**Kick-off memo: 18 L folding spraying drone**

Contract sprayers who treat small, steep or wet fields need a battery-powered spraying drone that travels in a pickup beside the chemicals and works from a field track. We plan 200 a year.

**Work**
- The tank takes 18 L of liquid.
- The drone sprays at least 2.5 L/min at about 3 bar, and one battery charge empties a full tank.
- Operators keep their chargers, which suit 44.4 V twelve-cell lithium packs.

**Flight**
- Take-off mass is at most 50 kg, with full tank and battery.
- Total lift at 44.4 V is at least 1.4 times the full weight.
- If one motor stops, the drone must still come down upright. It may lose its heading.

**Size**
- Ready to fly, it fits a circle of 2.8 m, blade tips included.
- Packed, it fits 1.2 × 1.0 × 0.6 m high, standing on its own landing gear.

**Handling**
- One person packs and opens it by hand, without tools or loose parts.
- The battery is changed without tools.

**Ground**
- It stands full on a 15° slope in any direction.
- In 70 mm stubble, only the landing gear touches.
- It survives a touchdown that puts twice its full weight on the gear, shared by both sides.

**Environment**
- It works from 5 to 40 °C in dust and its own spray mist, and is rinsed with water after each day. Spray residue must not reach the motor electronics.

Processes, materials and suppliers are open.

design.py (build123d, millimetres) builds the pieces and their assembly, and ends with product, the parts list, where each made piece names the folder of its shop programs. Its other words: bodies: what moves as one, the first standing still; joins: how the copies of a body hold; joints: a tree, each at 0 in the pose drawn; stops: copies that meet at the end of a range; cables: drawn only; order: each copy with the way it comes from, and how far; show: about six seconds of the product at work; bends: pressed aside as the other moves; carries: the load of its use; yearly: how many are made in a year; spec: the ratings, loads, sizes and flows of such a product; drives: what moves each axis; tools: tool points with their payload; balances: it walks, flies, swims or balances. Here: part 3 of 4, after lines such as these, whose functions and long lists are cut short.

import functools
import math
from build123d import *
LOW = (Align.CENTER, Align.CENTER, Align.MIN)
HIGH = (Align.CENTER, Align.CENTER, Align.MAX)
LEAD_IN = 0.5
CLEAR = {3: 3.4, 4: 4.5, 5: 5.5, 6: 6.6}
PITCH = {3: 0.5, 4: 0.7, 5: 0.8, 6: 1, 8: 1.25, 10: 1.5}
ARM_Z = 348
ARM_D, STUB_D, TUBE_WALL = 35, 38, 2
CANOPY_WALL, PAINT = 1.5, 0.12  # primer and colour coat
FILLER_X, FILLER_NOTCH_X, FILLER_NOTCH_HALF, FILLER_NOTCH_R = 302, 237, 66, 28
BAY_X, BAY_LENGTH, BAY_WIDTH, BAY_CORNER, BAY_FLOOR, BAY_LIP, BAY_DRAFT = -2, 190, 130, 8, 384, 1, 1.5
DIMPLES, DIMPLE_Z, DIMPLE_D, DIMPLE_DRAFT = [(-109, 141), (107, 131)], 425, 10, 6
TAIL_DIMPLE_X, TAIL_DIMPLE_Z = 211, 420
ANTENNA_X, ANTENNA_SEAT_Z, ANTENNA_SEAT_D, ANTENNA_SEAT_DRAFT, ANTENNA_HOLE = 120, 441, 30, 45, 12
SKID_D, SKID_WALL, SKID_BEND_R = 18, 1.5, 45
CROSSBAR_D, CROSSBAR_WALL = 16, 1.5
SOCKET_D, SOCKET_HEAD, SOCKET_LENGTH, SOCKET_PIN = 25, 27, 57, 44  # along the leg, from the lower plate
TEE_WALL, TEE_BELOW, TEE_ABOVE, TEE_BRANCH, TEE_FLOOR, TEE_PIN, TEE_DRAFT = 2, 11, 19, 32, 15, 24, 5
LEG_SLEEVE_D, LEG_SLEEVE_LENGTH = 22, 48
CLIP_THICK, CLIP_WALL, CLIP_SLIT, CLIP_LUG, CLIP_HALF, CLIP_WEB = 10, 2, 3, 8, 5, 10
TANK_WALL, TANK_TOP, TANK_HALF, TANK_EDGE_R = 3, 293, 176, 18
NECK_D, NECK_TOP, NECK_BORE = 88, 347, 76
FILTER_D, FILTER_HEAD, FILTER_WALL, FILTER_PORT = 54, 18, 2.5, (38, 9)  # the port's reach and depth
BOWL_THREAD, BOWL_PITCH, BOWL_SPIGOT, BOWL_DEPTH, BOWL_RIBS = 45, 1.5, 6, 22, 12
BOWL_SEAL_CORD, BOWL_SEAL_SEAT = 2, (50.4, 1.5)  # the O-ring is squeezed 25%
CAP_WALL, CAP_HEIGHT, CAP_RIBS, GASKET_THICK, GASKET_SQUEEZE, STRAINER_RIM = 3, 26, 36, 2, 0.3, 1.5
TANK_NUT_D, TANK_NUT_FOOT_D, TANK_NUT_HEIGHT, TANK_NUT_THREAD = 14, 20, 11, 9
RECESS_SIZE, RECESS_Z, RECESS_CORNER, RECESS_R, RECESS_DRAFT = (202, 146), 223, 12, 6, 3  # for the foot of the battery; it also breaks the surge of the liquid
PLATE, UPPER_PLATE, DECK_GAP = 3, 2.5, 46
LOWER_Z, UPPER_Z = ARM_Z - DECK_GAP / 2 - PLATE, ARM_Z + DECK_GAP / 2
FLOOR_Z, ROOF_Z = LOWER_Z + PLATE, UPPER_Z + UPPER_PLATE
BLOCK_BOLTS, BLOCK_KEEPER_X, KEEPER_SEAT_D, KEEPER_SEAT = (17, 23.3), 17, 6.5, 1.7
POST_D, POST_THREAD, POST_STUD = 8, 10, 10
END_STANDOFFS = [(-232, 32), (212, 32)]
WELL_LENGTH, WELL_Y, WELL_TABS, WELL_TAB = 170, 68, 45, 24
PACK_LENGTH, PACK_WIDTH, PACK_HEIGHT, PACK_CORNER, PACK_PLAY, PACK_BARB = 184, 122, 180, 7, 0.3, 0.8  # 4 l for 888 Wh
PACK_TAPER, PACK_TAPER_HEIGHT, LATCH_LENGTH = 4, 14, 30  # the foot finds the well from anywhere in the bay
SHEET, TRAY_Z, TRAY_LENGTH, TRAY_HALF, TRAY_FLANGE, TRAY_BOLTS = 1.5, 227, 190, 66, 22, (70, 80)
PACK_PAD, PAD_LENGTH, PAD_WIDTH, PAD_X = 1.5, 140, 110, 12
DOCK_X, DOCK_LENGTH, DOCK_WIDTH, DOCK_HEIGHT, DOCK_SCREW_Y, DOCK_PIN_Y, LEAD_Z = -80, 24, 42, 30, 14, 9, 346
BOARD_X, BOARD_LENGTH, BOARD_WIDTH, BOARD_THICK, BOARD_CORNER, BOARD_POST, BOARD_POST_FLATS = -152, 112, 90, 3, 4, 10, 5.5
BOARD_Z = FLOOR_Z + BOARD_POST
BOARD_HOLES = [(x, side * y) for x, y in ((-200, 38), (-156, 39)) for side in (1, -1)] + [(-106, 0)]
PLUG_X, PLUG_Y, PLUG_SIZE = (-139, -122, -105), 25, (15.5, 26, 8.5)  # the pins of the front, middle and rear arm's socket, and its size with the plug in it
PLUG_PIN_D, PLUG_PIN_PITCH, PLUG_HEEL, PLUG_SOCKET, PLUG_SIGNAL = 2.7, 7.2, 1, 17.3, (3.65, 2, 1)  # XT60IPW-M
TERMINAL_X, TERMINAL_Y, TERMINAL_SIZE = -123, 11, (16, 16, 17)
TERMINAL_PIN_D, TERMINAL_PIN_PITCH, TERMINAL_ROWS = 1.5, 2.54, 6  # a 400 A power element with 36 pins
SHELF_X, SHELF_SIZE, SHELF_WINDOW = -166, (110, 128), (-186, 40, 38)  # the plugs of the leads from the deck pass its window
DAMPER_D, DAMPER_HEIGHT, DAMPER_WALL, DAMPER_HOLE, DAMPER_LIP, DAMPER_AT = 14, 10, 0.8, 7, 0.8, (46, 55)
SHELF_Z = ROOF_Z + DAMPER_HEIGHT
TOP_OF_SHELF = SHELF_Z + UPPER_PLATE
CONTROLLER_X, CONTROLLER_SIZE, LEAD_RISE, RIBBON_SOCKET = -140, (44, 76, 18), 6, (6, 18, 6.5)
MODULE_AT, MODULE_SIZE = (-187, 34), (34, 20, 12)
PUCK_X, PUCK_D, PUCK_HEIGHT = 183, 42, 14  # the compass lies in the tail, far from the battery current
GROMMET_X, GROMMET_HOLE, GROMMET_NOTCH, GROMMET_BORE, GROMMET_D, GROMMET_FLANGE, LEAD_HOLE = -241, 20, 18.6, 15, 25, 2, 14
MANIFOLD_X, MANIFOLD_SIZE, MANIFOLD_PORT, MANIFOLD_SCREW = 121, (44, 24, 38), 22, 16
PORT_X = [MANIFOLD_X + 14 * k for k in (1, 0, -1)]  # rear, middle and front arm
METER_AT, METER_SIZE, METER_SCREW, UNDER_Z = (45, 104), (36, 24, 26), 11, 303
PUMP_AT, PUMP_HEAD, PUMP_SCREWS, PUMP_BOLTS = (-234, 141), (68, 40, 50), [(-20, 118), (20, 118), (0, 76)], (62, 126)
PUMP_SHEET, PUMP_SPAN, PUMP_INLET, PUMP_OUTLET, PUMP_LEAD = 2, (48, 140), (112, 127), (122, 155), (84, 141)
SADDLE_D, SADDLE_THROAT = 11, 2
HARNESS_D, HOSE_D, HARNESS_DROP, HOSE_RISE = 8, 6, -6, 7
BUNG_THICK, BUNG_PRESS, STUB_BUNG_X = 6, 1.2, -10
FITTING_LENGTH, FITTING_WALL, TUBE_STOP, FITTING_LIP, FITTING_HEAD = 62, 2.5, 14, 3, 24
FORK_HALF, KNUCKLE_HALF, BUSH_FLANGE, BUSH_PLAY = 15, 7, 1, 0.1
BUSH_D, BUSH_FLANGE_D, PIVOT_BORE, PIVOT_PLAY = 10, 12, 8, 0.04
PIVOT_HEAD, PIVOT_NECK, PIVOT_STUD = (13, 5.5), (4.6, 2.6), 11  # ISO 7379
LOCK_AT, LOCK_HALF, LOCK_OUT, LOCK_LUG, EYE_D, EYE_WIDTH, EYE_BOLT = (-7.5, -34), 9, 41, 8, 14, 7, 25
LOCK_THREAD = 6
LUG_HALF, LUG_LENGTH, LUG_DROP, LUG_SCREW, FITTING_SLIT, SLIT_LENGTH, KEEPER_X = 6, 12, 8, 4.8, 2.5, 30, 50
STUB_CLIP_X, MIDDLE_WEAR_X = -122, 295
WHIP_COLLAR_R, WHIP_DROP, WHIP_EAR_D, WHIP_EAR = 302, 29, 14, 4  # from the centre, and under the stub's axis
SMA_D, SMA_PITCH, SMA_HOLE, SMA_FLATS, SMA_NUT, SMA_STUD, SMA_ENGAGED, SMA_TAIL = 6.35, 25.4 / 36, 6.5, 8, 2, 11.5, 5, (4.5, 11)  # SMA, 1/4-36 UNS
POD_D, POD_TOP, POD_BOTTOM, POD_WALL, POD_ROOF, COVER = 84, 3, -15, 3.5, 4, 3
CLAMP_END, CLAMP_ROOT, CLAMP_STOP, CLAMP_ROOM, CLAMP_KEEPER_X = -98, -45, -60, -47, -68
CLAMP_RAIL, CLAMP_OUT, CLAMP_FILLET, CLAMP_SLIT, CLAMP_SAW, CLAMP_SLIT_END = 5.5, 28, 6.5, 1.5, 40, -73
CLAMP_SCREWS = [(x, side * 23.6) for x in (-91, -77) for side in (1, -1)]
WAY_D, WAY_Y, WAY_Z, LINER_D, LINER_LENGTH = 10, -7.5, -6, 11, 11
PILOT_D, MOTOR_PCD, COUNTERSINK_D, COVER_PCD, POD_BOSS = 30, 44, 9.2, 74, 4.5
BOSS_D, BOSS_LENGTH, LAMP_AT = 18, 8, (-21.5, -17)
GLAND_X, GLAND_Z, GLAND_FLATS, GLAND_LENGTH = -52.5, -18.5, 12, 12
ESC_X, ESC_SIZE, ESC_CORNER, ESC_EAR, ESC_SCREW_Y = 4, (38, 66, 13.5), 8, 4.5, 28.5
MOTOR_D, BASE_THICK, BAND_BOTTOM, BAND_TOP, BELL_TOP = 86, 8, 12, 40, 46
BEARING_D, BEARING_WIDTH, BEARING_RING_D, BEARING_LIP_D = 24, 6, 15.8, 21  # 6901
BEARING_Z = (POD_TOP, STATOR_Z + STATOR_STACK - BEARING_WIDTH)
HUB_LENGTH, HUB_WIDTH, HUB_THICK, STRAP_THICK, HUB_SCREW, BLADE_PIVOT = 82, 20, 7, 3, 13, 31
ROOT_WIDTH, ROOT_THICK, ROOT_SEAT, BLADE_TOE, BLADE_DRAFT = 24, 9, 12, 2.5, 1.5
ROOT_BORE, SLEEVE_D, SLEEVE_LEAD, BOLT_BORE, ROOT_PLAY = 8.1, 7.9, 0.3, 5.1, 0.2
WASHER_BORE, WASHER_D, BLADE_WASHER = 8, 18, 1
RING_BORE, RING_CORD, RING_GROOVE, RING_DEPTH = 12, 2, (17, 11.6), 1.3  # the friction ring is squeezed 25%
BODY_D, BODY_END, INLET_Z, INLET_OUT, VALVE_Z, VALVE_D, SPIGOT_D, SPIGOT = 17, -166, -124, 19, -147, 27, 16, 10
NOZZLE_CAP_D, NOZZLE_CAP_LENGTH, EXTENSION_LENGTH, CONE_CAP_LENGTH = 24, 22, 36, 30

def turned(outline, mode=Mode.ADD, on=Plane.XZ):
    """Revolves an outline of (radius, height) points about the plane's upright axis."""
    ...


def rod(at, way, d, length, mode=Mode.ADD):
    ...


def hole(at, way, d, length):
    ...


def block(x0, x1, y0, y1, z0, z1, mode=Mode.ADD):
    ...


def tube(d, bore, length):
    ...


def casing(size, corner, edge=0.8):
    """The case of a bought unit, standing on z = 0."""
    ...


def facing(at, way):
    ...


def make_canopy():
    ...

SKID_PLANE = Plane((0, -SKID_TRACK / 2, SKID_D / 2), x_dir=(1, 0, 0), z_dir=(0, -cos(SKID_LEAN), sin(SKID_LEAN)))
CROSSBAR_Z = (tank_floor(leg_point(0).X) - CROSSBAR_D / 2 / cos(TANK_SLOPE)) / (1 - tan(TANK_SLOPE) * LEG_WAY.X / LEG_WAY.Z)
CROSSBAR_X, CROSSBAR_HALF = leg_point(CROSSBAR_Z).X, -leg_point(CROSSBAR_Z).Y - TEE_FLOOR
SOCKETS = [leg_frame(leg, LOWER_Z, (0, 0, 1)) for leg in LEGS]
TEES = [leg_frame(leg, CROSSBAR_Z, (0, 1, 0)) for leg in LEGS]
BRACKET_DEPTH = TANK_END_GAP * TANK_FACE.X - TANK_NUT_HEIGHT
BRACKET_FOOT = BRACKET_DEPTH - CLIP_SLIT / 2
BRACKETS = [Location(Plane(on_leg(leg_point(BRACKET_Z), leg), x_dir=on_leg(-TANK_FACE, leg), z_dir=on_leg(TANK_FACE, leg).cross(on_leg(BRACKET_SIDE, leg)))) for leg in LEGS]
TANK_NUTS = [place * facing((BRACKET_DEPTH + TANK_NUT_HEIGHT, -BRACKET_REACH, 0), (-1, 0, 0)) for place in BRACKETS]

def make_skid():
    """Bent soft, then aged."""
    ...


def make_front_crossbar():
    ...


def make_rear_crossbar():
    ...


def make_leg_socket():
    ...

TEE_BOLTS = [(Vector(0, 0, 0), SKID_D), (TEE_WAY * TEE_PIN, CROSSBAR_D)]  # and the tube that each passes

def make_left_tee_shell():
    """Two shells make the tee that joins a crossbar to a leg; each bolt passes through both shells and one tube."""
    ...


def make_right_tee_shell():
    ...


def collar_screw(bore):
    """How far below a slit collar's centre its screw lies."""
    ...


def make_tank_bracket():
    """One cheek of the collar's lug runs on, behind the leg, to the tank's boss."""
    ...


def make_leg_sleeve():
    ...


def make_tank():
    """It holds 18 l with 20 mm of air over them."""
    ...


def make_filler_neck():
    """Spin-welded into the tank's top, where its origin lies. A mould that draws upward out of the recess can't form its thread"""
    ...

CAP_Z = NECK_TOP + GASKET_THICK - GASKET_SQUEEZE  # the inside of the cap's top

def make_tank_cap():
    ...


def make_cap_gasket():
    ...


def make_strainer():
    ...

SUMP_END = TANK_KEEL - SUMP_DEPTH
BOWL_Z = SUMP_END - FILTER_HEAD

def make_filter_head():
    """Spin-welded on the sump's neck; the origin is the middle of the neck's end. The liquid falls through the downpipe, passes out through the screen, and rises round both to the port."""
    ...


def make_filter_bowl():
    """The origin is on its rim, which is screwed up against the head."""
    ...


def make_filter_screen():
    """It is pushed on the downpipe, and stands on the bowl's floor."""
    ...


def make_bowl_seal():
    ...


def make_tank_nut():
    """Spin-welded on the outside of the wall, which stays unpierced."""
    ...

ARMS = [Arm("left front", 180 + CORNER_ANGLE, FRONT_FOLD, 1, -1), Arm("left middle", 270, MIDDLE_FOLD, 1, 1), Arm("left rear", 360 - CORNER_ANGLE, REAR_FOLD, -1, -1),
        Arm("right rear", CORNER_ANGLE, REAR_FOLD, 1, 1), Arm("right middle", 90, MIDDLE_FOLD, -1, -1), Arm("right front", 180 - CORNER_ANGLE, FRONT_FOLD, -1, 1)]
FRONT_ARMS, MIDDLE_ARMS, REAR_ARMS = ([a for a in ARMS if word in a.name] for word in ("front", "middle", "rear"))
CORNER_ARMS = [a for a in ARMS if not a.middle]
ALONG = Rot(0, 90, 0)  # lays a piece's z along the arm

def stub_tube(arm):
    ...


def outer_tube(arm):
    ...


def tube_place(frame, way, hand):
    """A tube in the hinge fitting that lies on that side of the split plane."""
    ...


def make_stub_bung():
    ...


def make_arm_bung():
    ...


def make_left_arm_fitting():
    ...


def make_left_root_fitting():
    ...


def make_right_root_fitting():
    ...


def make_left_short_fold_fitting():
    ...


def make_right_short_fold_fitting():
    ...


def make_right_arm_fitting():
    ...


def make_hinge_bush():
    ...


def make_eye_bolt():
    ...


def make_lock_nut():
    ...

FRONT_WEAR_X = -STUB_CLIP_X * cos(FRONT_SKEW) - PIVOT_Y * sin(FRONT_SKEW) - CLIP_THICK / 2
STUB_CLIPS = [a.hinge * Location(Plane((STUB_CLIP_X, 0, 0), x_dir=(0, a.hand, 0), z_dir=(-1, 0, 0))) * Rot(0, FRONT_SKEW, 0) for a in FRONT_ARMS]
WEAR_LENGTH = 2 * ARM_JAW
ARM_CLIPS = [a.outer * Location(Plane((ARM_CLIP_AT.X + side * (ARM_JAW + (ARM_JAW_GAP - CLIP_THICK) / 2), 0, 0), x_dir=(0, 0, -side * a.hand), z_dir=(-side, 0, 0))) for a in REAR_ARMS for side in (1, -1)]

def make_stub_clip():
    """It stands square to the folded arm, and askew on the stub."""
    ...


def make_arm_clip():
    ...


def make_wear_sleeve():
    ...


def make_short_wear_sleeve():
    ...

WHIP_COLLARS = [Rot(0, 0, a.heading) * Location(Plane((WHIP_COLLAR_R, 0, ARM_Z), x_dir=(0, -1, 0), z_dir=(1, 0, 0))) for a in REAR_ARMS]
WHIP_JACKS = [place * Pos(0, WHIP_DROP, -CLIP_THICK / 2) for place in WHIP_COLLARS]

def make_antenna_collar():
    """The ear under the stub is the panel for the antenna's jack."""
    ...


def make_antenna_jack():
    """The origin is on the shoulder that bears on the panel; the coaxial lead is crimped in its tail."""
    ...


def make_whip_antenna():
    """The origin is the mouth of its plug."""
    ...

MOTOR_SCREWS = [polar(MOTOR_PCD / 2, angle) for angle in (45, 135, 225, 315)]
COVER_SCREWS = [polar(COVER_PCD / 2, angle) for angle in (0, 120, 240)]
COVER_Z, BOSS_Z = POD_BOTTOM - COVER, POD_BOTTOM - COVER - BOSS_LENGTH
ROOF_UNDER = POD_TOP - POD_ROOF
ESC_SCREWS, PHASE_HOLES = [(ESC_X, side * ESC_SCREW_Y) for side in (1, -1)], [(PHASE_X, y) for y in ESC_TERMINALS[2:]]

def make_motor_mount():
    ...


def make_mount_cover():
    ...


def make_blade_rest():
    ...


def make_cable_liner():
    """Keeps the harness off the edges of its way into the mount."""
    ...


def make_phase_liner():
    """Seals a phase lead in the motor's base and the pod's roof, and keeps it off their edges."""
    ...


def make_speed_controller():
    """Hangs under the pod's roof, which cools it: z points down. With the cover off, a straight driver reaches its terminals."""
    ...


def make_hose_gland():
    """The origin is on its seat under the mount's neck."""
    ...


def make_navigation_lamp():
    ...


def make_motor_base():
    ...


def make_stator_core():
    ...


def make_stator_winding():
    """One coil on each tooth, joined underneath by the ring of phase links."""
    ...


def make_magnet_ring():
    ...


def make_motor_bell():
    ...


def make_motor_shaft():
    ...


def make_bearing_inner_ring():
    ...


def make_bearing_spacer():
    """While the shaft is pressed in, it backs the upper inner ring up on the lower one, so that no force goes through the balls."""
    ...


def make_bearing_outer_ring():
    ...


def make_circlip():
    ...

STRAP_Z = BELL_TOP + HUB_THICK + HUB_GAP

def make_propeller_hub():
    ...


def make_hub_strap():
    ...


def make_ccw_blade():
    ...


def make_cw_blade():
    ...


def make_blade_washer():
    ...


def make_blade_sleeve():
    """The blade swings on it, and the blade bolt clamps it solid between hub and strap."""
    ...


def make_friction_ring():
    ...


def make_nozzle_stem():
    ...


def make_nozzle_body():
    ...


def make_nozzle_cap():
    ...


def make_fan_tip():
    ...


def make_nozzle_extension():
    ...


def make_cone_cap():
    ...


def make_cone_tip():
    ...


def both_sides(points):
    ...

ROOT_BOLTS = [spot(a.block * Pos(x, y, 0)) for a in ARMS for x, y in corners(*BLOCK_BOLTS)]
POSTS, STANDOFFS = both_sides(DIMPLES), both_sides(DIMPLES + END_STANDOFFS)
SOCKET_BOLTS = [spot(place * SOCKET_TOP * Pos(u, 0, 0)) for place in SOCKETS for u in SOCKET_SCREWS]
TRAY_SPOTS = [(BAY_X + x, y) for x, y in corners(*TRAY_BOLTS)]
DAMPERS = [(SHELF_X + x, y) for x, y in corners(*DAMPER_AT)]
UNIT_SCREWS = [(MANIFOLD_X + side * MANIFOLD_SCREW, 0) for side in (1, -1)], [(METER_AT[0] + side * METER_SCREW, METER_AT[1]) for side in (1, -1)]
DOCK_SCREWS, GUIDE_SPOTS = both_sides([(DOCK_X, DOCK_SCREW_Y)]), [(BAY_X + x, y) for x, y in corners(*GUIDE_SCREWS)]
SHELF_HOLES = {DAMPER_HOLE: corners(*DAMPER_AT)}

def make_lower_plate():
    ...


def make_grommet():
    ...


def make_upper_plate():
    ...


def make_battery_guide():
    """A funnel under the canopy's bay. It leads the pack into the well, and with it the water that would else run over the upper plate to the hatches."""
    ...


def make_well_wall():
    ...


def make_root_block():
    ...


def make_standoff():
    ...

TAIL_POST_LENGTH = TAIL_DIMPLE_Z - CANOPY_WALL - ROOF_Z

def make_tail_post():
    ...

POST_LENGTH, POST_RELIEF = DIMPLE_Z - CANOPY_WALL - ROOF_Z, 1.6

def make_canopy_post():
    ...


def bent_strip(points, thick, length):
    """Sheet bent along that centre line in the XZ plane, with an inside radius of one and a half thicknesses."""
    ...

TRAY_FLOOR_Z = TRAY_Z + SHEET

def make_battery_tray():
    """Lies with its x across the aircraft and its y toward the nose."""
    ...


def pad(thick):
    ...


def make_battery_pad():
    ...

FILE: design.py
def make_tank_pad():
    return pad(TRAY_Z - RECESS_Z)


PACK_Z = TRAY_FLOOR_Z + PACK_PAD


def make_battery():
    dock_x, dock_top, catch = DOCK_X - BAY_X, FLOOR_Z + DOCK_HEIGHT - PACK_Z + 0.5, UPPER_Z - PACK_Z - 0.1
    with BuildPart() as pack:
        for z, inset in ((0, PACK_TAPER), (PACK_TAPER_HEIGHT, 0), (PACK_HEIGHT - 3, 0), (PACK_HEIGHT, 3)):
            with BuildSketch(Plane.XY.offset(z)):
                RectangleRounded(PACK_LENGTH - 2 * inset, PACK_WIDTH - 2 * inset, PACK_CORNER - inset)
        loft(ruled=True)
        for z, play in ((0, 1 + PACK_TAPER), (PACK_TAPER_HEIGHT, 1), (dock_top, 1)):
            with BuildSketch(Plane.XY.offset(z)), Locations((dock_x - DOCK_LENGTH / 2, 0)):
                Rectangle(2 * (DOCK_LENGTH + play), DOCK_WIDTH + 2 * play)
        loft(ruled=True, mode=Mode.SUBTRACT)
        for side in (1, -1):
            hole((dock_x, side * DOCK_PIN_Y, dock_top), (0, 0, 1), 7, 15)
            block(-40, 40, side * 10, side * 32, PACK_HEIGHT - 14, PACK_HEIGHT, Mode.SUBTRACT)  # finger wells beside the handle
            with BuildSketch(Plane.YZ):
                edge = side * PACK_WIDTH / 2
                Polygon((edge - side, catch), (edge + side * (PACK_PLAY + PACK_BARB), catch), (edge, catch - 6), (edge - side, catch - 6), align=None)
            extrude(amount=LATCH_LENGTH / 2, both=True)
    return pack.part


def make_battery_socket():
    with BuildPart() as dock:
        add(casing((DOCK_LENGTH, DOCK_WIDTH, DOCK_HEIGHT), 3))
        for side in (1, -1):
            rod((0, side * DOCK_PIN_Y, DOCK_HEIGHT), (0, 0, 1), 7, 14)
            hole((0, side * DOCK_SCREW_Y, 0), (0, 0, 1), 3, 9)
    return dock.part


# ---------------------------------------------------------------- electronics and plumbing

BOARD_TOP = BOARD_Z + BOARD_THICK
ARM_PLUGS = [(PLUG_X[("front", "middle", "rear").index(a.name.split()[1])], PLUG_Y if "right" in a.name else -PLUG_Y) for a in ARMS]


def make_power_board():
    with BuildPart() as board:
        with BuildSketch():
            RectangleRounded(BOARD_LENGTH, BOARD_WIDTH, BOARD_CORNER)
            with Locations(*[(x - BOARD_X, y) for x, y in BOARD_HOLES]):
                Circle(1.6, mode=Mode.SUBTRACT)
            with Locations(*[(x - BOARD_X, y) for x, y in ARM_PLUGS]), GridLocations(PLUG_PIN_PITCH, 0, 2, 1):
                Circle(PLUG_PIN_D / 2, mode=Mode.SUBTRACT)
            with Locations(*[(x - BOARD_X, y + math.copysign(PLUG_SIGNAL[0], y)) for x, y in ARM_PLUGS]):
                SlotOverall(*PLUG_SIGNAL[1:], mode=Mode.SUBTRACT)
            with Locations(*both_sides([(TERMINAL_X - BOARD_X, TERMINAL_Y)])), GridLocations(TERMINAL_PIN_PITCH, TERMINAL_PIN_PITCH, TERMINAL_ROWS, TERMINAL_ROWS):
                Circle(TERMINAL_PIN_D / 2, mode=Mode.SUBTRACT)
        extrude(amount=BOARD_THICK)
    return board.part


def make_board_post():
    with BuildPart() as post:
        Cylinder(0.59 * BOARD_POST_FLATS, BOARD_POST, align=LOW)
        chamfer(post.edges().filter_by(GeomType.CIRCLE), 0.08 * BOARD_POST_FLATS)
        with BuildSketch():
            RegularPolygon(BOARD_POST_FLATS / 2, 6, major_radius=False, rotation=30)
            Circle(1.5, mode=Mode.SUBTRACT)
        extrude(amount=BOARD_POST, mode=Mode.INTERSECT)
    return post.part


def make_arm_plug():
    """The board's socket with the harness's plug in it. The origin lies between the pins, and the harness leaves toward +y."""
    wide, long, high = PLUG_SIZE
    with BuildPart() as plug:
        with Locations((0, PLUG_SOCKET / 2 - PLUG_HEEL, 0)):
            add(casing((wide, PLUG_SOCKET, high), 1))
        block(0.5 - wide / 2, wide / 2 - 0.5, PLUG_SOCKET / 2, long - PLUG_HEEL, 0.3, high - 0.1)
        with Locations((0, 0, 1)), GridLocations(PLUG_PIN_PITCH, 0, 2, 1):
            Cylinder(PLUG_PIN_D / 2 - 0.15, BOARD_THICK + 2, align=HIGH)
    return plug.part


def make_battery_terminal():
    return casing(TERMINAL_SIZE, 1)


def make_controller_shelf():
    with BuildPart() as shelf:
        with BuildSketch():
            RectangleRounded(*SHELF_SIZE, 9)
            with Locations(*SHELF_HOLES[DAMPER_HOLE]):
                Circle(DAMPER_HOLE / 2, mode=Mode.SUBTRACT)
            with Locations((SHELF_WINDOW[0] - SHELF_X, 0)):
                RectangleRounded(*SHELF_WINDOW[1:], 8, mode=Mode.SUBTRACT)
        extrude(amount=UPPER_PLATE)
    return shelf.part


def make_damper():
    """A hollow silicone ball whose necks are pulled through the plates. Four of 1 N/mm carry the 210 g shelf at 22 Hz; the rotors hover at 48."""
    middle, neck, seat = DAMPER_HEIGHT / 2, DAMPER_HOLE / 2, DAMPER_HOLE / 2 + 1.5
    end = [(seat, 0), (neck, 0), (neck, -UPPER_PLATE), (neck + DAMPER_LIP, -UPPER_PLATE), (neck - 0.4, -UPPER_PLATE - 2), (neck - 1, -UPPER_PLATE - 2), (neck - 1, DAMPER_WALL), (seat - 0.4, DAMPER_WALL)]
    other = [(r, DAMPER_HEIGHT - z) for r, z in end]
    with BuildPart() as damper:
        with BuildSketch(Plane.XZ):
            with BuildLine():
                Polyline(*end)
                Polyline(*other)
                ThreePointArc(end[0], (DAMPER_D / 2, middle), other[0])
                ThreePointArc(end[-1], (DAMPER_D / 2 - DAMPER_WALL, middle), other[-1])
            make_face()
        revolve(axis=Axis.Z)
    return damper.part


def make_flight_controller():
    with BuildPart() as unit:
        add(casing(CONTROLLER_SIZE, 4, 2))
        with Locations((-CONTROLLER_SIZE[0] / 2, 0, LEAD_RISE)):
            Box(*RIBBON_SOCKET, align=(Align.MIN, Align.CENTER, Align.CENTER), mode=Mode.SUBTRACT)
    return unit.part


def make_module():
    return casing(MODULE_SIZE, 2)


def make_compass_puck():
    with BuildPart() as puck:
        Cylinder(PUCK_D / 2, PUCK_HEIGHT, align=LOW)
        fillet(puck.edges().sort_by(Axis.Z)[-1], 5)
    return puck.part


ANTENNA_HEIGHT, ANTENNA_STUD = 15, 12


def make_antenna_base():
    r = ANTENNA_SEAT_D / 2 - 2
    with BuildPart() as base:
        turned([(2, -ANTENNA_STUD), (5.9, -ANTENNA_STUD), (5.9, -CANOPY_WALL), (5.9, 0), (r, 0), (r, 4), (r - 2, 6), (r - 2, ANTENNA_HEIGHT - 2), (r - 4, ANTENNA_HEIGHT), (3.2, ANTENNA_HEIGHT), (3.2, 6), (2, 6)])
        rod((0, 0, -ANTENNA_STUD), (0, 0, 1), ANTENNA_HOLE, ANTENNA_STUD)
    return base.part


def make_antenna_contact():
    """An SMA jack, 1/4-36."""
    return tube(6.4, 4.2, ANTENNA_HEIGHT + 2)


def make_manifold():
    port_z = ARM_Z + HOSE_RISE - FLOOR_Z
    with BuildPart() as manifold:
        add(casing(MANIFOLD_SIZE, 4))
        for x in PORT_X:
            rod((x - MANIFOLD_X, -MANIFOLD_PORT, port_z), (0, 1, 0), 11, 2 * MANIFOLD_PORT)
            hole((x - MANIFOLD_X, -MANIFOLD_PORT, port_z), (0, 1, 0), 4, 2 * MANIFOLD_PORT)
        hole((-17, 0, port_z), (1, 0, 0), 6, 34)
        hole((0, 0, 0), (0, 0, 1), 6, port_z)
        hole((0, 0, 0), (0, 0, 1), 10, 3)
        for side in (1, -1):
            hole((side * MANIFOLD_SCREW, 0, 0), (0, 0, 1), 3, 8)
    return manifold.part


def make_flow_meter():
    """Hangs under the lower plate: z points down."""
    with BuildPart() as meter:
        add(casing(METER_SIZE, 6, 2))
        rod((-26, 0, LOWER_Z - UNDER_Z), (1, 0, 0), 13, 52)
        hole((-26, 0, LOWER_Z - UNDER_Z), (1, 0, 0), 6, 52)
        for side in (1, -1):
            hole((side * METER_SCREW, 0, 0), (0, 0, 1), 3, 8)
    return meter.part


PUMP_FOOT_Z = PUMP_AT[1] - PUMP_HEAD[2] / 2
PUMP_PORT_X = PUMP_HEAD[0] / 2 + 10
SADDLE_FACE = CROSSBAR_D / 2 + SADDLE_THROAT
PUMP_BACK_X = -CROSSBAR_X - SADDLE_FACE - PUMP_SHEET
PUMP_SHELF, PUMP_UPRIGHT = PUMP_AT[0] + PUMP_HEAD[0] / 2 - PUMP_BACK_X, CROSSBAR_Z + 7 - PUMP_FOOT_Z + PUMP_SHEET
PUMP_BRACKET_AT = Vector(PUMP_BACK_X, sum(PUMP_SPAN) / 2, PUMP_FOOT_Z - PUMP_SHEET)


def make_pump():
    """The origin is on the shaft's axis, at the aircraft's centre plane."""
    length, width, high = PUMP_HEAD
    with BuildPart() as pump:
        with BuildSketch(Plane.XZ.offset(-98)):
            RectangleRounded(length, high, 8)
        extrude(amount=-width)
        with BuildSketch(Plane.XZ.offset(-62)):
            RectangleRounded(high, high, 14)
        extrude(amount=-36)
        rod((0, 28, 0), (0, 1, 0), 34, 34)
        hole((0, 28, 0), (0, 1, 0), 6.1, 80)
        hole((0, 100, 0), (0, 1, 0), 24, 14)
        for (y, z), d in ((PUMP_INLET, 16), (PUMP_OUTLET, 13)):
            rod((length / 2 - 8, y, z - PUMP_AT[1]), (1, 0, 0), d, 18)
            hole((length / 2 - 8, y, z - PUMP_AT[1]), (1, 0, 0), d - 7, 18)
        for x, y in PUMP_SCREWS:
            hole((x, y, -high / 2), (0, 0, 1), 4, 9)
    return pump.part


def make_pump_rotor():
    with BuildPart() as rotor:
        rod((0, 22, 0), (0, 1, 0), 42, 39)
        hole((0, 27, 0), (0, 1, 0), 35, 34)
        rod((0, 22, 0), (0, 1, 0), 6, 86)
        rod((1.5, 100.1, 0), (0, 1, 0), 16, 10)
    return rotor.part


def make_saddle_washer():
    """Gives a bolt a flat seat on the crossbar, and spreads its load round the tube; the origin is on the tube's axis."""
    with BuildPart() as washer:
        rod((0, 0, 0), (1, 0, 0), SADDLE_D, SADDLE_FACE)
        hole((0, 0, 0), (1, 0, 0), CLEAR[4], SADDLE_FACE)
        hole((0, -SADDLE_D, 0), (0, 1, 0), CROSSBAR_D, 2 * SADDLE_D)
    return washer.part


def make_pump_bracket():
    half = PUMP_SHEET / 2
    with BuildPart() as bracket:
        add(bent_strip([(half, PUMP_UPRIGHT), (half, half), (PUMP_SHELF, half)], PUMP_SHEET, PUMP_SPAN[1] - PUMP_SPAN[0]))
        for x, y in PUMP_SCREWS:
            hole(Vector(PUMP_AT[0] + x, y, PUMP_BRACKET_AT.Z) - PUMP_BRACKET_AT, (0, 0, 1), CLEAR[4], PUMP_SHEET)
        for y in PUMP_BOLTS:
            hole(Vector(PUMP_BACK_X, y, CROSSBAR_Z) - PUMP_BRACKET_AT, (1, 0, 0), CLEAR[4], PUMP_SHEET)
    return bracket.part


# ---------------------------------------------------------------- standard fasteners

def screw(d, length, head, key):
    with BuildPart() as part:
        turned([(0, -length), (0.38 * d, -length), (d / 2, 0.12 * d - length), (d / 2, 0), *head, (0, head[-1][1])])
        with BuildSketch(Plane.XY.offset(head[-1][1])):
            RegularPolygon(key / 2, 6, major_radius=False)
        extrude(amount=-0.55 * head[-1][1], mode=Mode.SUBTRACT)
    return part.part


@functools.cache
def cap_screw(d, length):
    r, key = {3: (2.75, 2.5), 4: (3.5, 3), 5: (4.25, 4), 6: (5, 5)}[d]
    return screw(d, length, [(r, 0), (r, 0.9 * d), (0.9 * r, d)], key)


@functools.cache
def button_screw(d, length):
    r, high, key = 0.95 * d, 0.55 * d, {3: 2, 4: 2.5, 5: 3}[d]
    return screw(d, length, [(r, 0), (r, 0.15 * high), (0.9 * r, 0.4 * high), (0.7 * r, 0.75 * high), (0.42 * r, high)], key)


def make_countersunk_screw():
    """M4 x 10; the origin is on the head's top."""
    with BuildPart() as part:
        turned([(0, -10), (1.6, -10), (2, -9.6), (2, -2.48), (4.48, 0), (0, 0)])
        with BuildSketch():
            RegularPolygon(1.25, 6, major_radius=False)
        extrude(amount=-1.5, mode=Mode.SUBTRACT)
    return part.part


def make_pivot_bolt():
    """The origin is on the end of the shoulder, which is as long as the fork is high: the nut seats on it, and can't pinch the fork."""
    r, top, (head, high), (neck, short) = (PIVOT_BORE - PIVOT_PLAY) / 2, 2 * FORK_HALF, PIVOT_HEAD, PIVOT_NECK
    with BuildPart() as bolt:
        turned([(0, -PIVOT_STUD), (2.4, -PIVOT_STUD), (3, 0.6 - PIVOT_STUD), (3, -short), (neck / 2, -short), (neck / 2, 0), (r - 0.2, 0), (r, 0.2), (r, top),
                (head / 2, top), (head / 2, top + high - LEAD_IN), (head / 2 - LEAD_IN, top + high), (0, top + high)])
        with BuildSketch(Plane.XY.offset(top + high)):
            RegularPolygon(2, 6, major_radius=False)
        extrude(amount=-0.6 * high, mode=Mode.SUBTRACT)
    return bolt.part


@functools.cache
def nut(d, flats, high, overall=0):
    with BuildPart() as part:
        with BuildSketch():
            RegularPolygon(flats / 2, 6, major_radius=False)
        extrude(amount=high)
        if overall:
            turned([(0, high), (0.47 * flats, high), (0.4 * flats, overall), (0, overall)])
        Cylinder(d / 2, 2 * high, align=LOW, mode=Mode.SUBTRACT)
    return part.part


def make_dowel():
    with BuildPart() as pin:
        Cylinder(LOCK_THREAD / 2, 2 * LOCK_HALF, align=LOW)
        chamfer(pin.edges().filter_by(GeomType.CIRCLE), LEAD_IN)
    return pin.part


# ---------------------------------------------------------------- assembly

FLIP = Rot(180, 0, 0)
LEFT_FOLDS, RIGHT_FOLDS = [a for a in ARMS if a.hand > 0], [a for a in ARMS if a.hand < 0]
LEFT_LONG, RIGHT_LONG, LEFT_SHORT, RIGHT_SHORT = ([a for a in arms if (a in REAR_ARMS) == short] for short in (False, True) for arms in (LEFT_FOLDS, RIGHT_FOLDS))
CCW_ARMS, CW_ARMS = [a for a in ARMS if a.spin > 0], [a for a in ARMS if a.spin < 0]
TRAY_PLACE = Pos(BAY_X, 0, TRAY_Z) * Rot(0, 0, 90)
PUMP_PLACE = Pos(PUMP_AT[0], 0, PUMP_AT[1])

COLLARS = [(place, STUB_D) for place in STUB_CLIPS] + [(place, ARM_D) for place in ARM_CLIPS] + [(place, STUB_D) for place in WHIP_COLLARS]
OUTWARD = [1, -1, 1, -1]  # the heads of the bolts through each leg face outward
LEG_BOLTS = [place * facing((0, 0, -SOCKET_PIN), (0, side, 0)) for place, side in zip(SOCKETS, OUTWARD)]
TEE_SCREWS = [(place * facing(at, (0, -side, 0)), d / 2 + TEE_WALL) for at, d in TEE_BOLTS for place, side in zip(TEES, OUTWARD)]


def fitting_screws(frame, d, way, hand):
    """The clamp screw and the locating screw of one hinge fitting."""
    r = d / 2 + FITTING_WALL
    return (frame * facing((way * (FITTING_LENGTH - LUG_LENGTH / 2), -hand * LUG_HALF, -r - LUG_SCREW), (0, -hand, 0)),
            frame * facing((way * KEEPER_X, -hand * r, 0), (0, -hand, 0)))


FITTING_SCREWS = [fitting_screws(frame, d, way, a.hand) for a in ARMS for frame, d, way in ((a.hinge, STUB_D, -1), (a.outer, ARM_D, 1))]
LOCATING_SCREWS = [pair[1] for pair in FITTING_SCREWS]
BLOCK_KEEPERS = [a.block * Pos(BLOCK_KEEPER_X, 0, DECK_GAP / 2 - KEEPER_SEAT) for a in ARMS]
MOUNT_KEEPERS = [a.motor * Pos(CLAMP_KEEPER_X, 0, -ARM_D / 2 - FITTING_WALL) * FLIP for a in ARMS]


def copies(part, places):
    return [place * part for place in places]


def at_level(spots, z, turn=Location()):
    return [Pos(x, y, z) * turn for x, y in spots]


def on_motors(local=Location(), arms=ARMS):
    return [a.motor * place for a in arms for place in (local if isinstance(local, list) else [local])]


if __name__ == "__main__":
    lock_nut, small_lock_nut = nut(4, 7, 3.2, 5), nut(3, 5.5, 2.4, 4)
    assembly = Compound(children=[
        Location() * make_canopy(),  # Canopy-1
        Location() * make_tank(),  # Tank-1
        Pos(FILLER_X, 0, TANK_TOP) * make_filler_neck(),  # Filler neck-1
        Pos(FILLER_X, 0, CAP_Z) * make_tank_cap(),  # Tank cap-1
        Pos(FILLER_X, 0, CAP_Z - GASKET_THICK) * make_cap_gasket(),  # Cap gasket-1
        Pos(FILLER_X, 0, NECK_TOP - STRAINER_RIM) * make_strainer(),  # Strainer-1
        Pos(0, 0, SUMP_END) * make_filter_head(),  # Filter head-1
        Pos(0, 0, BOWL_Z - BOWL_DEPTH) * make_filter_screen(),  # Filter screen-1
        Pos(0, 0, BOWL_Z - BOWL_SEAL_SEAT[1] / 2) * make_bowl_seal(),  # Bowl seal-1
        Pos(0, 0, BOWL_Z) * make_filter_bowl(),  # Filter bowl-1
        *copies(make_tank_nut(), TANK_NUTS),  # Tank nut
        *copies(make_skid(), [Rot(0, 0, turn) * Location(SKID_PLANE) for turn in (0, 180)]),  # Skid
        Pos(-CROSSBAR_X, 0, CROSSBAR_Z) * make_front_crossbar(),  # Front crossbar-1
        Pos(CROSSBAR_X, 0, CROSSBAR_Z) * Rot(0, 0, 180) * make_rear_crossbar(),  # Rear crossbar-1
        *copies(make_leg_socket(), SOCKETS),  # Leg socket
        *copies(make_left_tee_shell(), TEES),  # Left tee shell
        *copies(make_right_tee_shell(), TEES),  # Right tee shell
        *copies(make_leg_sleeve(), [place * Pos(0, 0, -SOCKET_LENGTH - LEG_SLEEVE_LENGTH) for place in SOCKETS]),  # Leg sleeve
        *copies(make_tank_bracket(), BRACKETS),  # Tank bracket
        *copies(button_screw(5, 16), [place * Pos(0, 0, TANK_NUT_HEIGHT + BRACKET_FOOT) for place in TANK_NUTS]),  # Tank screw
        *copies(cap_screw(3, 20), [place * facing((-CLIP_HALF, -collar_screw(SKID_D), 0), (-1, 0, 0)) for place in BRACKETS]),  # Bracket screw
        *copies(small_lock_nut, [place * facing((BRACKET_DEPTH, -collar_screw(SKID_D), 0), (1, 0, 0)) for place in BRACKETS]),  # Bracket nut
        *copies(button_screw(4, 30), [place * Pos(0, 0, SOCKET_D / 2) for place in LEG_BOLTS]),  # Leg bolt
        *copies(lock_nut, [place * Pos(0, 0, -SOCKET_D / 2) * FLIP for place in LEG_BOLTS]),  # Leg nut
        *copies(button_screw(3, 25), [place * Pos(0, 0, r) for place, r in TEE_SCREWS]),  # Tee screw
        *copies(nut(3, 5.5, 2.4), [place * Pos(0, 0, -r) * FLIP for place, r in TEE_SCREWS]),  # Tee nut
        *copies(button_screw(5, 12), at_level(SOCKET_BOLTS, FLOOR_Z)),  # Socket screw
        Pos(PUMP_BRACKET_AT) * make_pump_bracket(),  # Pump bracket-1
        PUMP_PLACE * make_pump(),  # Pump-1
        PUMP_PLACE * make_pump_rotor(),  # Pump rotor-1
        *copies(button_screw(4, 8), at_level([(PUMP_AT[0] + x, y) for x, y in PUMP_SCREWS], PUMP_BRACKET_AT.Z, FLIP)),  # Pump screw
        *copies(make_saddle_washer(), [Pos(-CROSSBAR_X, y, CROSSBAR_Z) * Rot(0, 0, turn) for turn in (180, 0) for y in PUMP_BOLTS]),  # Saddle washer
        *copies(button_screw(4, 30), [facing((PUMP_BACK_X, y, CROSSBAR_Z), (-1, 0, 0)) for y in PUMP_BOLTS]),  # Pump bolt
        *copies(lock_nut, [Pos(SADDLE_FACE - CROSSBAR_X, y, CROSSBAR_Z) * ALONG * Rot(0, 0, 90) for y in PUMP_BOLTS]),  # Pump nut
        Pos(0, 0, LOWER_Z) * make_lower_plate(),  # Lower plate-1
        Pos(GROMMET_X, 0, FLOOR_Z) * make_grommet(),  # Grommet-1
        Pos(0, 0, UPPER_Z) * make_upper_plate(),  # Upper plate-1
        Pos(BAY_X, 0, ROOF_Z) * make_battery_guide(),  # Battery guide-1
        *copies(button_screw(3, 8), at_level(GUIDE_SPOTS, UPPER_Z, FLIP)),  # Guide screw
        *copies(make_well_wall(), [Pos(BAY_X, side * WELL_Y + PLATE / 2, ARM_Z) * Rot(90, 0, 0) for side in (1, -1)]),  # Well wall
        *copies(make_root_block(), [a.block for a in ARMS]),  # Root block
        *copies(button_screw(4, 12), at_level(ROOT_BOLTS, LOWER_Z, FLIP)),  # Block screw
        *copies(cap_screw(4, 35), at_level(ROOT_BOLTS, ROOF_Z)),  # Block clamp screw
        *copies(make_standoff(), at_level(STANDOFFS, FLOOR_Z)),  # Standoff
        *copies(button_screw(4, 10), at_level(STANDOFFS, LOWER_Z, FLIP) + at_level(both_sides(END_STANDOFFS), ROOF_Z) + at_level([(TAIL_DIMPLE_X, 0)], UPPER_Z, FLIP)),  # Standoff screw
        *copies(make_canopy_post(), at_level(POSTS, ROOF_Z)),  # Canopy post
        Pos(TAIL_DIMPLE_X, 0, ROOF_Z) * make_tail_post(),  # Tail post-1
        *copies(button_screw(4, 10), at_level(POSTS, DIMPLE_Z + PAINT) + at_level([(TAIL_DIMPLE_X, 0)], TAIL_DIMPLE_Z + PAINT)),  # Canopy screw
        TRAY_PLACE * make_battery_tray(),  # Battery tray-1
        *copies(button_screw(4, 10), at_level(TRAY_SPOTS, FLOOR_Z)),  # Tray bolt
        *copies(lock_nut, at_level(TRAY_SPOTS, LOWER_Z - SHEET, FLIP)),  # Tray nut
        Pos(PAD_X, 0, TRAY_FLOOR_Z) * make_battery_pad(),  # Battery pad-1
        Pos(PAD_X, 0, RECESS_Z) * make_tank_pad(),  # Tank pad-1
        Pos(DOCK_X, 0, FLOOR_Z) * make_battery_socket(),  # Battery socket-1
        Pos(BAY_X, 0, PACK_Z) * make_battery(),  # Battery-1
        Pos(MANIFOLD_X, 0, FLOOR_Z) * make_manifold(),  # Manifold-1
        Pos(*METER_AT, LOWER_Z) * FLIP * make_flow_meter(),  # Flow meter-1
        *copies(button_screw(3, 10), at_level(DOCK_SCREWS + UNIT_SCREWS[0], LOWER_Z, FLIP) + at_level(UNIT_SCREWS[1], FLOOR_Z)),  # Unit screw
        Pos(BOARD_X, 0, BOARD_Z) * make_power_board(),  # Power board-1
        *copies(make_board_post(), at_level(BOARD_HOLES, FLOOR_Z)),  # Board post
        *copies(button_screw(3, 6), at_level(BOARD_HOLES, LOWER_Z, FLIP) + at_level(BOARD_HOLES, BOARD_TOP)),  # Board screw
        *copies(make_arm_plug(), [Pos(x, y, BOARD_TOP) * Rot(0, 0, 0 if y > 0 else 180) for x, y in ARM_PLUGS]),  # Arm plug
        *copies(make_battery_terminal(), at_level(both_sides([(TERMINAL_X, TERMINAL_Y)]), BOARD_TOP)),  # Battery terminal
        *copies(make_damper(), at_level(DAMPERS, ROOF_Z)),  # Damper
        Pos(SHELF_X, 0, SHELF_Z) * make_controller_shelf(),  # Controller shelf-1
        Pos(CONTROLLER_X, 0, TOP_OF_SHELF) * make_flight_controller(),  # Flight controller-1
        Pos(*MODULE_AT, TOP_OF_SHELF) * make_module(),  # Power module-1
        Pos(MODULE_AT[0], -MODULE_AT[1], TOP_OF_SHELF) * make_module(),  # Receiver-1
        Pos(PUCK_X, 0, ROOF_Z) * make_compass_puck(),  # Compass-1
        Pos(ANTENNA_X, 0, ANTENNA_SEAT_Z + PAINT) * make_antenna_base(),  # Antenna base-1
        Pos(ANTENNA_X, 0, ANTENNA_SEAT_Z + PAINT + 6) * make_antenna_contact(),  # Antenna contact-1
        Pos(ANTENNA_X, 0, ANTENNA_SEAT_Z - CANOPY_WALL) * FLIP * nut(12, 18, 6),  # Antenna nut-1
        *copies(stub_tube(CORNER_ARMS[0]), [tube_place(a.hinge, -1, a.hand) for a in CORNER_ARMS]),  # Corner stub
        *copies(stub_tube(MIDDLE_ARMS[0]), [tube_place(a.hinge, -1, a.hand) for a in MIDDLE_ARMS]),  # Middle stub
        *copies(outer_tube(CORNER_ARMS[0]), [tube_place(a.outer, 1, a.hand) for a in CORNER_ARMS]),  # Corner tube
        *copies(outer_tube(MIDDLE_ARMS[0]), [tube_place(a.outer, 1, a.hand) for a in MIDDLE_ARMS]),  # Middle tube
        *copies(make_stub_bung(), [a.block * Location(Plane.YZ.offset(STUB_BUNG_X)) for a in ARMS]),  # Stub bung
        *copies(make_arm_bung(), [a.outer * Location(Plane.YZ.offset(TUBE_STOP)) for a in ARMS]),  # Arm bung
        *copies(make_left_root_fitting(), [a.hinge for a in LEFT_LONG]),  # Left root fitting
        *copies(make_right_root_fitting(), [a.hinge for a in RIGHT_LONG]),  # Right root fitting
        *copies(make_left_short_fold_fitting(), [a.hinge for a in LEFT_SHORT]),  # Left short-fold fitting
        *copies(make_right_short_fold_fitting(), [a.hinge for a in RIGHT_SHORT]),  # Right short-fold fitting
        *copies(make_left_arm_fitting(), [a.outer for a in LEFT_FOLDS]),  # Left arm fitting
        *copies(make_right_arm_fitting(), [a.outer for a in RIGHT_FOLDS]),  # Right arm fitting
        *copies(cap_screw(3, 12), [pair[0] for pair in FITTING_SCREWS]),  # Fitting screw
        *copies(button_screw(3, 5), LOCATING_SCREWS),  # Locating screw
        *copies(button_screw(3, 5), BLOCK_KEEPERS),  # Block locating screw
        *copies(button_screw(3, 5), MOUNT_KEEPERS),  # Mount locating screw
        *copies(make_hinge_bush(), [a.pivot * turn * Pos(0, 0, KNUCKLE_HALF) for a in ARMS for turn in (Location(), FLIP)]),  # Hinge bush
        *copies(make_pivot_bolt(), [a.pivot * Pos(0, 0, -FORK_HALF) for a in ARMS]),  # Pivot bolt
        *copies(nut(6, 10, 5.2, 7), [a.pivot * Pos(0, 0, -FORK_HALF) * FLIP for a in ARMS]),  # Pivot nut
        *copies(make_eye_bolt(), [a.eye for a in ARMS]),  # Eye bolt
        *copies(make_dowel(), [a.eye * Pos(0, 0, -LOCK_HALF) for a in ARMS]),  # Eye pin
        *copies(make_lock_nut(), [a.nut for a in ARMS]),  # Lock nut
        *copies(make_stub_clip(), STUB_CLIPS),  # Stub clip
        *copies(make_arm_clip(), ARM_CLIPS),  # Arm clip
        *copies(make_antenna_collar(), WHIP_COLLARS),  # Antenna collar
        *copies(cap_screw(3, 16), [place * facing((-CLIP_HALF, -collar_screw(d), 0), (-1, 0, 0)) for place, d in COLLARS]),  # Collar screw
        *copies(small_lock_nut, [place * facing((CLIP_HALF, -collar_screw(d), 0), (1, 0, 0)) for place, d in COLLARS]),  # Collar nut
        *copies(make_wear_sleeve(), [a.outer * Pos(MIDDLE_WEAR_X - WEAR_LENGTH / 2, 0, 0) * ALONG for a in MIDDLE_ARMS]),  # Wear sleeve
        *copies(make_short_wear_sleeve(), [a.outer * Pos(FRONT_WEAR_X, 0, 0) * ALONG for a in FRONT_ARMS]),  # Short wear sleeve
        *copies(make_antenna_jack(), WHIP_JACKS),  # Antenna jack
        *copies(nut(SMA_D, SMA_FLATS, SMA_NUT), [place * Pos(0, 0, WHIP_EAR) for place in WHIP_JACKS]),  # Jack nut
        *copies(make_whip_antenna(), [place * Pos(0, 0, SMA_STUD - SMA_ENGAGED) for place in WHIP_JACKS]),  # Whip antenna
        *copies(make_motor_mount(), on_motors()),  # Motor mount
        *copies(cap_screw(3, 12), on_motors(at_level(CLAMP_SCREWS, CLAMP_RAIL))),  # Mount screw
        *copies(make_cable_liner(), on_motors(Pos(CLAMP_ROOM, WAY_Y, WAY_Z) * ALONG)),  # Cable liner
        *copies(make_phase_liner(), on_motors(at_level(PHASE_HOLES, ROOF_UNDER))),  # Phase liner
        *copies(make_blade_rest(), on_motors(Location(Plane.YZ.offset(CLAMP_END + 1)))),  # Blade rest
        *copies(make_mount_cover(), on_motors()),  # Mount cover
        *copies(button_screw(3, 8), on_motors(at_level(COVER_SCREWS, COVER_Z, FLIP))),  # Cover screw
        *copies(make_speed_controller(), on_motors(Pos(ESC_X, 0, ROOF_UNDER) * FLIP)),  # Speed controller
        *copies(button_screw(3, 8), on_motors(at_level(ESC_SCREWS, ROOF_UNDER - ESC_EAR, FLIP))),  # Controller screw
        *copies(make_hose_gland(), on_motors(Pos(GLAND_X, 0, GLAND_Z))),  # Hose gland
        *copies(make_navigation_lamp(), on_motors(Pos(*LAMP_AT, COVER_Z))),  # Navigation lamp
        *copies(nut(8, 10, 2), on_motors(Pos(*LAMP_AT, POD_BOTTOM))),  # Lamp nut
        *copies(make_motor_base(), on_motors()),  # Motor base
        *copies(make_countersunk_screw(), on_motors(at_level(MOTOR_SCREWS, ROOF_UNDER + COUNTERSINK_D / 2 - 4.48, FLIP))),  # Motor screw
        *copies(make_stator_core(), on_motors()),  # Stator core
        *copies(make_stator_winding(), on_motors()),  # Stator winding
        *copies(make_magnet_ring(), on_motors()),  # Magnet ring
        *copies(make_bearing_outer_ring(), on_motors([Pos(0, 0, z) for z in BEARING_Z])),  # Bearing outer ring
        *copies(make_bearing_inner_ring(), on_motors([Pos(0, 0, z) for z in BEARING_Z])),  # Bearing inner ring
        *copies(make_bearing_spacer(), on_motors(Pos(0, 0, BEARING_Z[0] + BEARING_WIDTH))),  # Bearing spacer
        *copies(make_motor_bell(), [a.hub for a in ARMS]),  # Motor bell
        *copies(make_motor_shaft(), on_motors()),  # Motor shaft
        *copies(make_circlip(), on_motors(Pos(0, 0, POD_TOP - 1.05))),  # Circlip
        *copies(make_propeller_hub(), [a.hub * Pos(0, 0, BELL_TOP) for a in ARMS]),  # Propeller hub
        *copies(make_hub_strap(), [a.hub * Pos(0, 0, STRAP_Z) for a in ARMS]),  # Hub strap
        *copies(button_screw(4, 30), [a.hub * Pos(side * HUB_SCREW, 0, STRAP_Z + STRAP_THICK) for a in ARMS for side in (1, -1)]),  # Hub screw
        *copies(button_screw(5, 20), [a.hub * Pos(side * BLADE_PIVOT, 0, STRAP_Z + STRAP_THICK) for a in ARMS for side in (1, -1)]),  # Blade bolt
        *copies(make_blade_washer(), [place * Pos(0, 0, z) for a in ARMS for place in a.blades for z in (-ROOT_THICK / 2 - BLADE_WASHER, ROOT_THICK / 2 + ROOT_PLAY)]),  # Blade washer
        *copies(make_blade_sleeve(), [place * Pos(0, 0, -ROOT_THICK / 2 - BLADE_WASHER) for a in ARMS for place in a.blades]),  # Blade sleeve
        *copies(make_friction_ring(), [place * Pos(0, 0, (ROOT_THICK + ROOT_PLAY - RING_DEPTH) / 2) for a in ARMS for place in a.blades]),  # Friction ring
        *copies(make_ccw_blade(), [place for a in CCW_ARMS for place in a.blades]),  # CCW blade
        *copies(make_cw_blade(), [place for a in CW_ARMS for place in a.blades]),  # CW blade
        *copies(make_nozzle_stem(), on_motors()),  # Nozzle stem
        *copies(make_nozzle_body(), on_motors()),  # Nozzle body
        *copies(make_nozzle_cap(), on_motors(Pos(0, 0, BODY_END), CORNER_ARMS)),  # Nozzle cap
        *copies(make_fan_tip(), on_motors(Pos(0, 0, BODY_END - SPIGOT), CORNER_ARMS)),  # Fan tip
        *copies(make_nozzle_extension(), on_motors(Pos(0, 0, BODY_END), MIDDLE_ARMS)),  # Nozzle extension
        *copies(make_cone_cap(), on_motors(Pos(0, 0, BODY_END - EXTENSION_LENGTH), MIDDLE_ARMS)),  # Long cap
        *copies(make_cone_tip(), on_motors(Pos(0, 0, BODY_END - EXTENSION_LENGTH - SPIGOT), MIDDLE_ARMS)),  # Long tip
    ])


# ---------------------------------------------------------------- product

UP, DOWN = [0, 0, 1], [0, 0, -1]
BLACK, DARK_PLASTIC, BLACK_STAINLESS = "#1c1c1e paint", "#1c1c1e plastic", "blackened stainless steel"
MOTOR = "frameless outrunner motor 7923, 36 slots, 42 poles, 100 KV, 44.4 V, 60 A"
PUMP = "diaphragm pump with brushless motor and driver, 44.4 V 60 W, 5 l/min, 3.5 bar, IP67"
ANTENNA = "GNSS antenna base with SMA jack, M12x1"


def numbered(name, *numbers):
    return [f"{name}-{n}" for n in numbers]


def span(name, first, last):
    return numbered(name, *range(first, last + 1))


def of(arm, name, each=1, among=ARMS):
    """That arm's copies of a piece."""
    k = among.index(arm) * each if arm in among else None
    return [] if k is None else span(name, k + 1, k + each)


def either(arm, first, firsts, second, seconds, each=1):
    return of(arm, first, each, firsts) + of(arm, second, each, seconds)


def root_fitting(a):
    return (either(a, "Left root fitting", LEFT_LONG, "Right root fitting", RIGHT_LONG) + either(a, "Left short-fold fitting", LEFT_SHORT, "Right short-fold fitting", RIGHT_SHORT))[0]


def arm_fitting(a):
    return either(a, "Left arm fitting", LEFT_FOLDS, "Right arm fitting", RIGHT_FOLDS)[0]


def stub(a):
    return either(a, "Corner stub", CORNER_ARMS, "Middle stub", MIDDLE_ARMS)[0]


def arm_tube(a):
    return either(a, "Corner tube", CORNER_ARMS, "Middle tube", MIDDLE_ARMS)[0]


def blades(a):
    return either(a, "CCW blade", CCW_ARMS, "CW blade", CW_ARMS, 2)


def one(a, name):
    return of(a, name)[0]


def clip_numbers(a):
    """The places of that arm's clips among the collars."""
    return [len(STUB_CLIPS) + 2 * REAR_ARMS.index(a) + k for k in (1, 2)] if a in REAR_ARMS else []


def wear_sleeve(a):
    return either(a, "Wear sleeve", MIDDLE_ARMS, "Short wear sleeve", FRONT_ARMS)


def nozzle_end(a):
    return [name for piece in ("Fan tip", "Nozzle cap") for name in of(a, piece, 1, CORNER_ARMS)] + [name for piece in ("Nozzle extension", "Long tip", "Long cap") for name in of(a, piece, 1, MIDDLE_ARMS)]


def point(frame, at=(0, 0, 0)):
    return [round(v, 3) for v in (frame * Pos(*at)).position]


def way(frame, local):
    return [round(v, 6) for v in ((frame * Pos(*local)).position - frame.position).normalized()]


def made(folder, material, finish, **more):
    return {"folder": folder, "material": material, "finish": finish, **more}


def bought(name, material, finish, grams, *threads):
    return {"bought": name, "material": material, "finish": finish, "grams": grams, **({"threads": list(threads)} if threads else {})}


def standard(name, finish="stainless steel"):
    return {"bought": name, "finish": finish}


def thread(male, d, start, end, pitch=None):
    return {"male": male, "d": d, "pitch": pitch or PITCH[d], "from": list(start), "to": list(end)}


def upright(male, d, z0, z1, pitch=None, at=(0, 0)):
    return thread(male, d, (*at, z0), (*at, z1), pitch)


def carbon(d, length):
    """The glass ply keeps the carbon off the aluminium of the clamps, which are closed on a barrier paste."""
    return bought(f"roll-wrapped carbon fibre tube {d} x {d - 2 * TUBE_WALL} with an outer glass ply, cut to {length:.0f} and drilled", "carbon fibre", DARK_PLASTIC, round(math.pi * (d - TUBE_WALL) * TUBE_WALL * length * 1.55e-3))


pieces = {
    "Canopy": made("canopy", "ABS", "#0f74b0 paint"),
    "Tank": made("tank", "HDPE", "#e4e3da plastic"),
    "Tank cap": bought("vented screw cap 92 x 6", "PP", "#ecebe4 plastic", 46),
    "Cap gasket": made("cap_gasket", "rubber FKM", "black rubber"),
    "Strainer": bought("filler strainer basket 75 x 60, rim 80", "PP", DARK_PLASTIC, 20),
    "Filter head": bought("spin-weld tank outlet and filter head, M45x1.5, 12 mm hose port", "HDPE", DARK_PLASTIC, 34, upright(True, BOWL_THREAD, -FILTER_HEAD, -FILTER_HEAD - BOWL_SPIGOT, BOWL_PITCH)),
    "Filter screen": bought("filter screen 22 x 20, 50 mesh", "PP", "#1f4fa0 plastic", 1),
    "Bowl seal": {**standard("ORING 45x2", "black rubber"), "material": "rubber FKM"},
    "Filter bowl": bought("filter bowl M45x1.5", "PP", DARK_PLASTIC, 13, upright(False, BOWL_THREAD, -BOWL_SEAL_SEAT[1], -BOWL_SPIGOT - 2 * BOWL_PITCH, BOWL_PITCH)),
    "Tank nut": bought("spin-weld boss with blind stainless insert M5, foot 20, 11 high", "HDPE", "#e4e3da plastic", 4, upright(False, 5, TANK_NUT_HEIGHT, TANK_NUT_HEIGHT - TANK_NUT_THREAD)),
    "Filler neck": bought("spin-weld filler neck 92 x 6, 54 high, with strainer seat", "HDPE", "#e4e3da plastic", 50),
    "Skid": made("skid", "aluminium 6061-T6", BLACK),
    "Front crossbar": made("front_crossbar", "aluminium 6061-T6", BLACK),
    "Rear crossbar": made("rear_crossbar", "aluminium 6061-T6", BLACK),
    "Leg socket": made("leg_socket", "aluminium 6061-T6", "black anodised"),
    "Left tee shell": made("left_tee_shell", "PA6-GF30", DARK_PLASTIC),
    "Right tee shell": made("right_tee_shell", "PA6-GF30", DARK_PLASTIC),
    "Leg sleeve": made("leg_sleeve", "rubber EPDM", "#8d9296 plastic"),
    "Tank bracket": made("tank_bracket", "acetal (POM)", DARK_PLASTIC),
    "Tank screw": standard("ISO7380 M5x16"), "Leg bolt": standard("ISO7380 M4x30", BLACK_STAINLESS), "Leg nut": standard("ISO10511 M4", BLACK_STAINLESS), "Socket screw": standard("ISO7380 M5x12"),
    "Tee screw": standard("ISO7380 M3x25", BLACK_STAINLESS), "Tee nut": standard("ISO4032 M3", BLACK_STAINLESS),
    "Bracket screw": standard("ISO4762 M3x20", BLACK_STAINLESS), "Bracket nut": standard("ISO10511 M3", BLACK_STAINLESS),
    "Pump bracket": made("pump_bracket", "aluminium 5052-H32", "black anodised"),
    "Pump": bought(PUMP, "PA6-GF30", DARK_PLASTIC, 318, *[upright(False, 4, -PUMP_HEAD[2] / 2, 9 - PUMP_HEAD[2] / 2, at=at) for at in PUMP_SCREWS]),
    "Pump rotor": bought(PUMP, "steel", "blackened steel", 70),
    "Pump screw": standard("ISO7380 M4x8"), "Pump bolt": standard("ISO7380 M4x30"), "Pump nut": standard("ISO10511 M4"),
    "Saddle washer": bought("nylon saddle washer M4 for 16 mm tube", "PA6", DARK_PLASTIC, 0.3),
    "Lower plate": made("lower_plate", "aluminium 7075-T6", "black anodised"),
    "Grommet": {**bought("rubber grommet for a 20 mm hole, 20 x 15, 3 mm panel", "rubber", "black rubber", 2.17), "flexible": True},
    "Upper plate": made("upper_plate", "aluminium 7075-T6", "black anodised"),
    "Battery guide": made("battery_guide", "acetal (POM)", DARK_PLASTIC),
    "Guide screw": standard("ISO7380 M3x8"),
    "Well wall": made("well_wall", "phenolic laminate", DARK_PLASTIC),
    "Root block": made("root_block", "aluminium 6061-T6", "black anodised"),
    "Block screw": standard("ISO7380 M4x12"), "Block clamp screw": standard("ISO4762 M4x35"),
    "Standoff": made("standoff", "aluminium 6061-T6", "black anodised", threads=[upright(False, 4, 0, POST_THREAD), upright(False, 4, DECK_GAP, DECK_GAP - POST_THREAD)]),
    "Canopy post": made("canopy_post", "aluminium 6061-T6", "black anodised", threads=[upright(True, 4, -POST_RELIEF, -POST_STUD), upright(False, 4, POST_LENGTH, POST_LENGTH - POST_THREAD)]),
    "Tail post": made("tail_post", "aluminium 6061-T6", "black anodised", threads=[upright(False, 4, 0, POST_THREAD), upright(False, 4, TAIL_POST_LENGTH, TAIL_POST_LENGTH - POST_THREAD)]),
    "Standoff screw": standard("ISO7380 M4x10"), "Canopy screw": standard("ISO7380 M4x10", BLACK_STAINLESS),
    "Battery tray": made("battery_tray", "aluminium 5052-H32", "black anodised"),
    "Tray bolt": standard("ISO7380 M4x10"), "Tray nut": standard("ISO10511 M4"),

    "Battery pad": made("battery_pad", "rubber EPDM", "black rubber"),
    "Tank pad": made("tank_pad", "foam", "black foam"),
    "Battery socket": bought("anti-spark blind-mate battery socket, 2 pole, 60 V 400 A, with CAN contacts", "PA6-GF30 V0", "#d8a800 plastic", 70, *[upright(False, 3, 0, 9, at=at) for at in both_sides([(0, DOCK_SCREW_Y)])]),
    "Battery": bought("lithium polymer pack 12S 44.4 V 20 Ah, 20 C, with 400 A fuse, protection, current shunt reporting by CAN, thermistor, power button, and side latches freed by its handle", "PC-ABS V0", "#0b1420 plastic", 5900),
    "Manifold": bought("push-in manifold, 8 mm to 6 x 6 mm", "acetal (POM)", DARK_PLASTIC, 55, *[upright(False, 3, 0, 8, at=(side * MANIFOLD_SCREW, 0)) for side in (1, -1)]),
    "Flow meter": bought("turbine flow meter 0.3 to 6 l/min, 5 V, 8 mm push-in", "acetal (POM)", DARK_PLASTIC, 35, *[upright(False, 3, 0, 8, at=(side * METER_SCREW, 0)) for side in (1, -1)]),
    "Unit screw": standard("ISO7380 M3x10"),
    "Power board": made("power_board", "FR4", "green"),
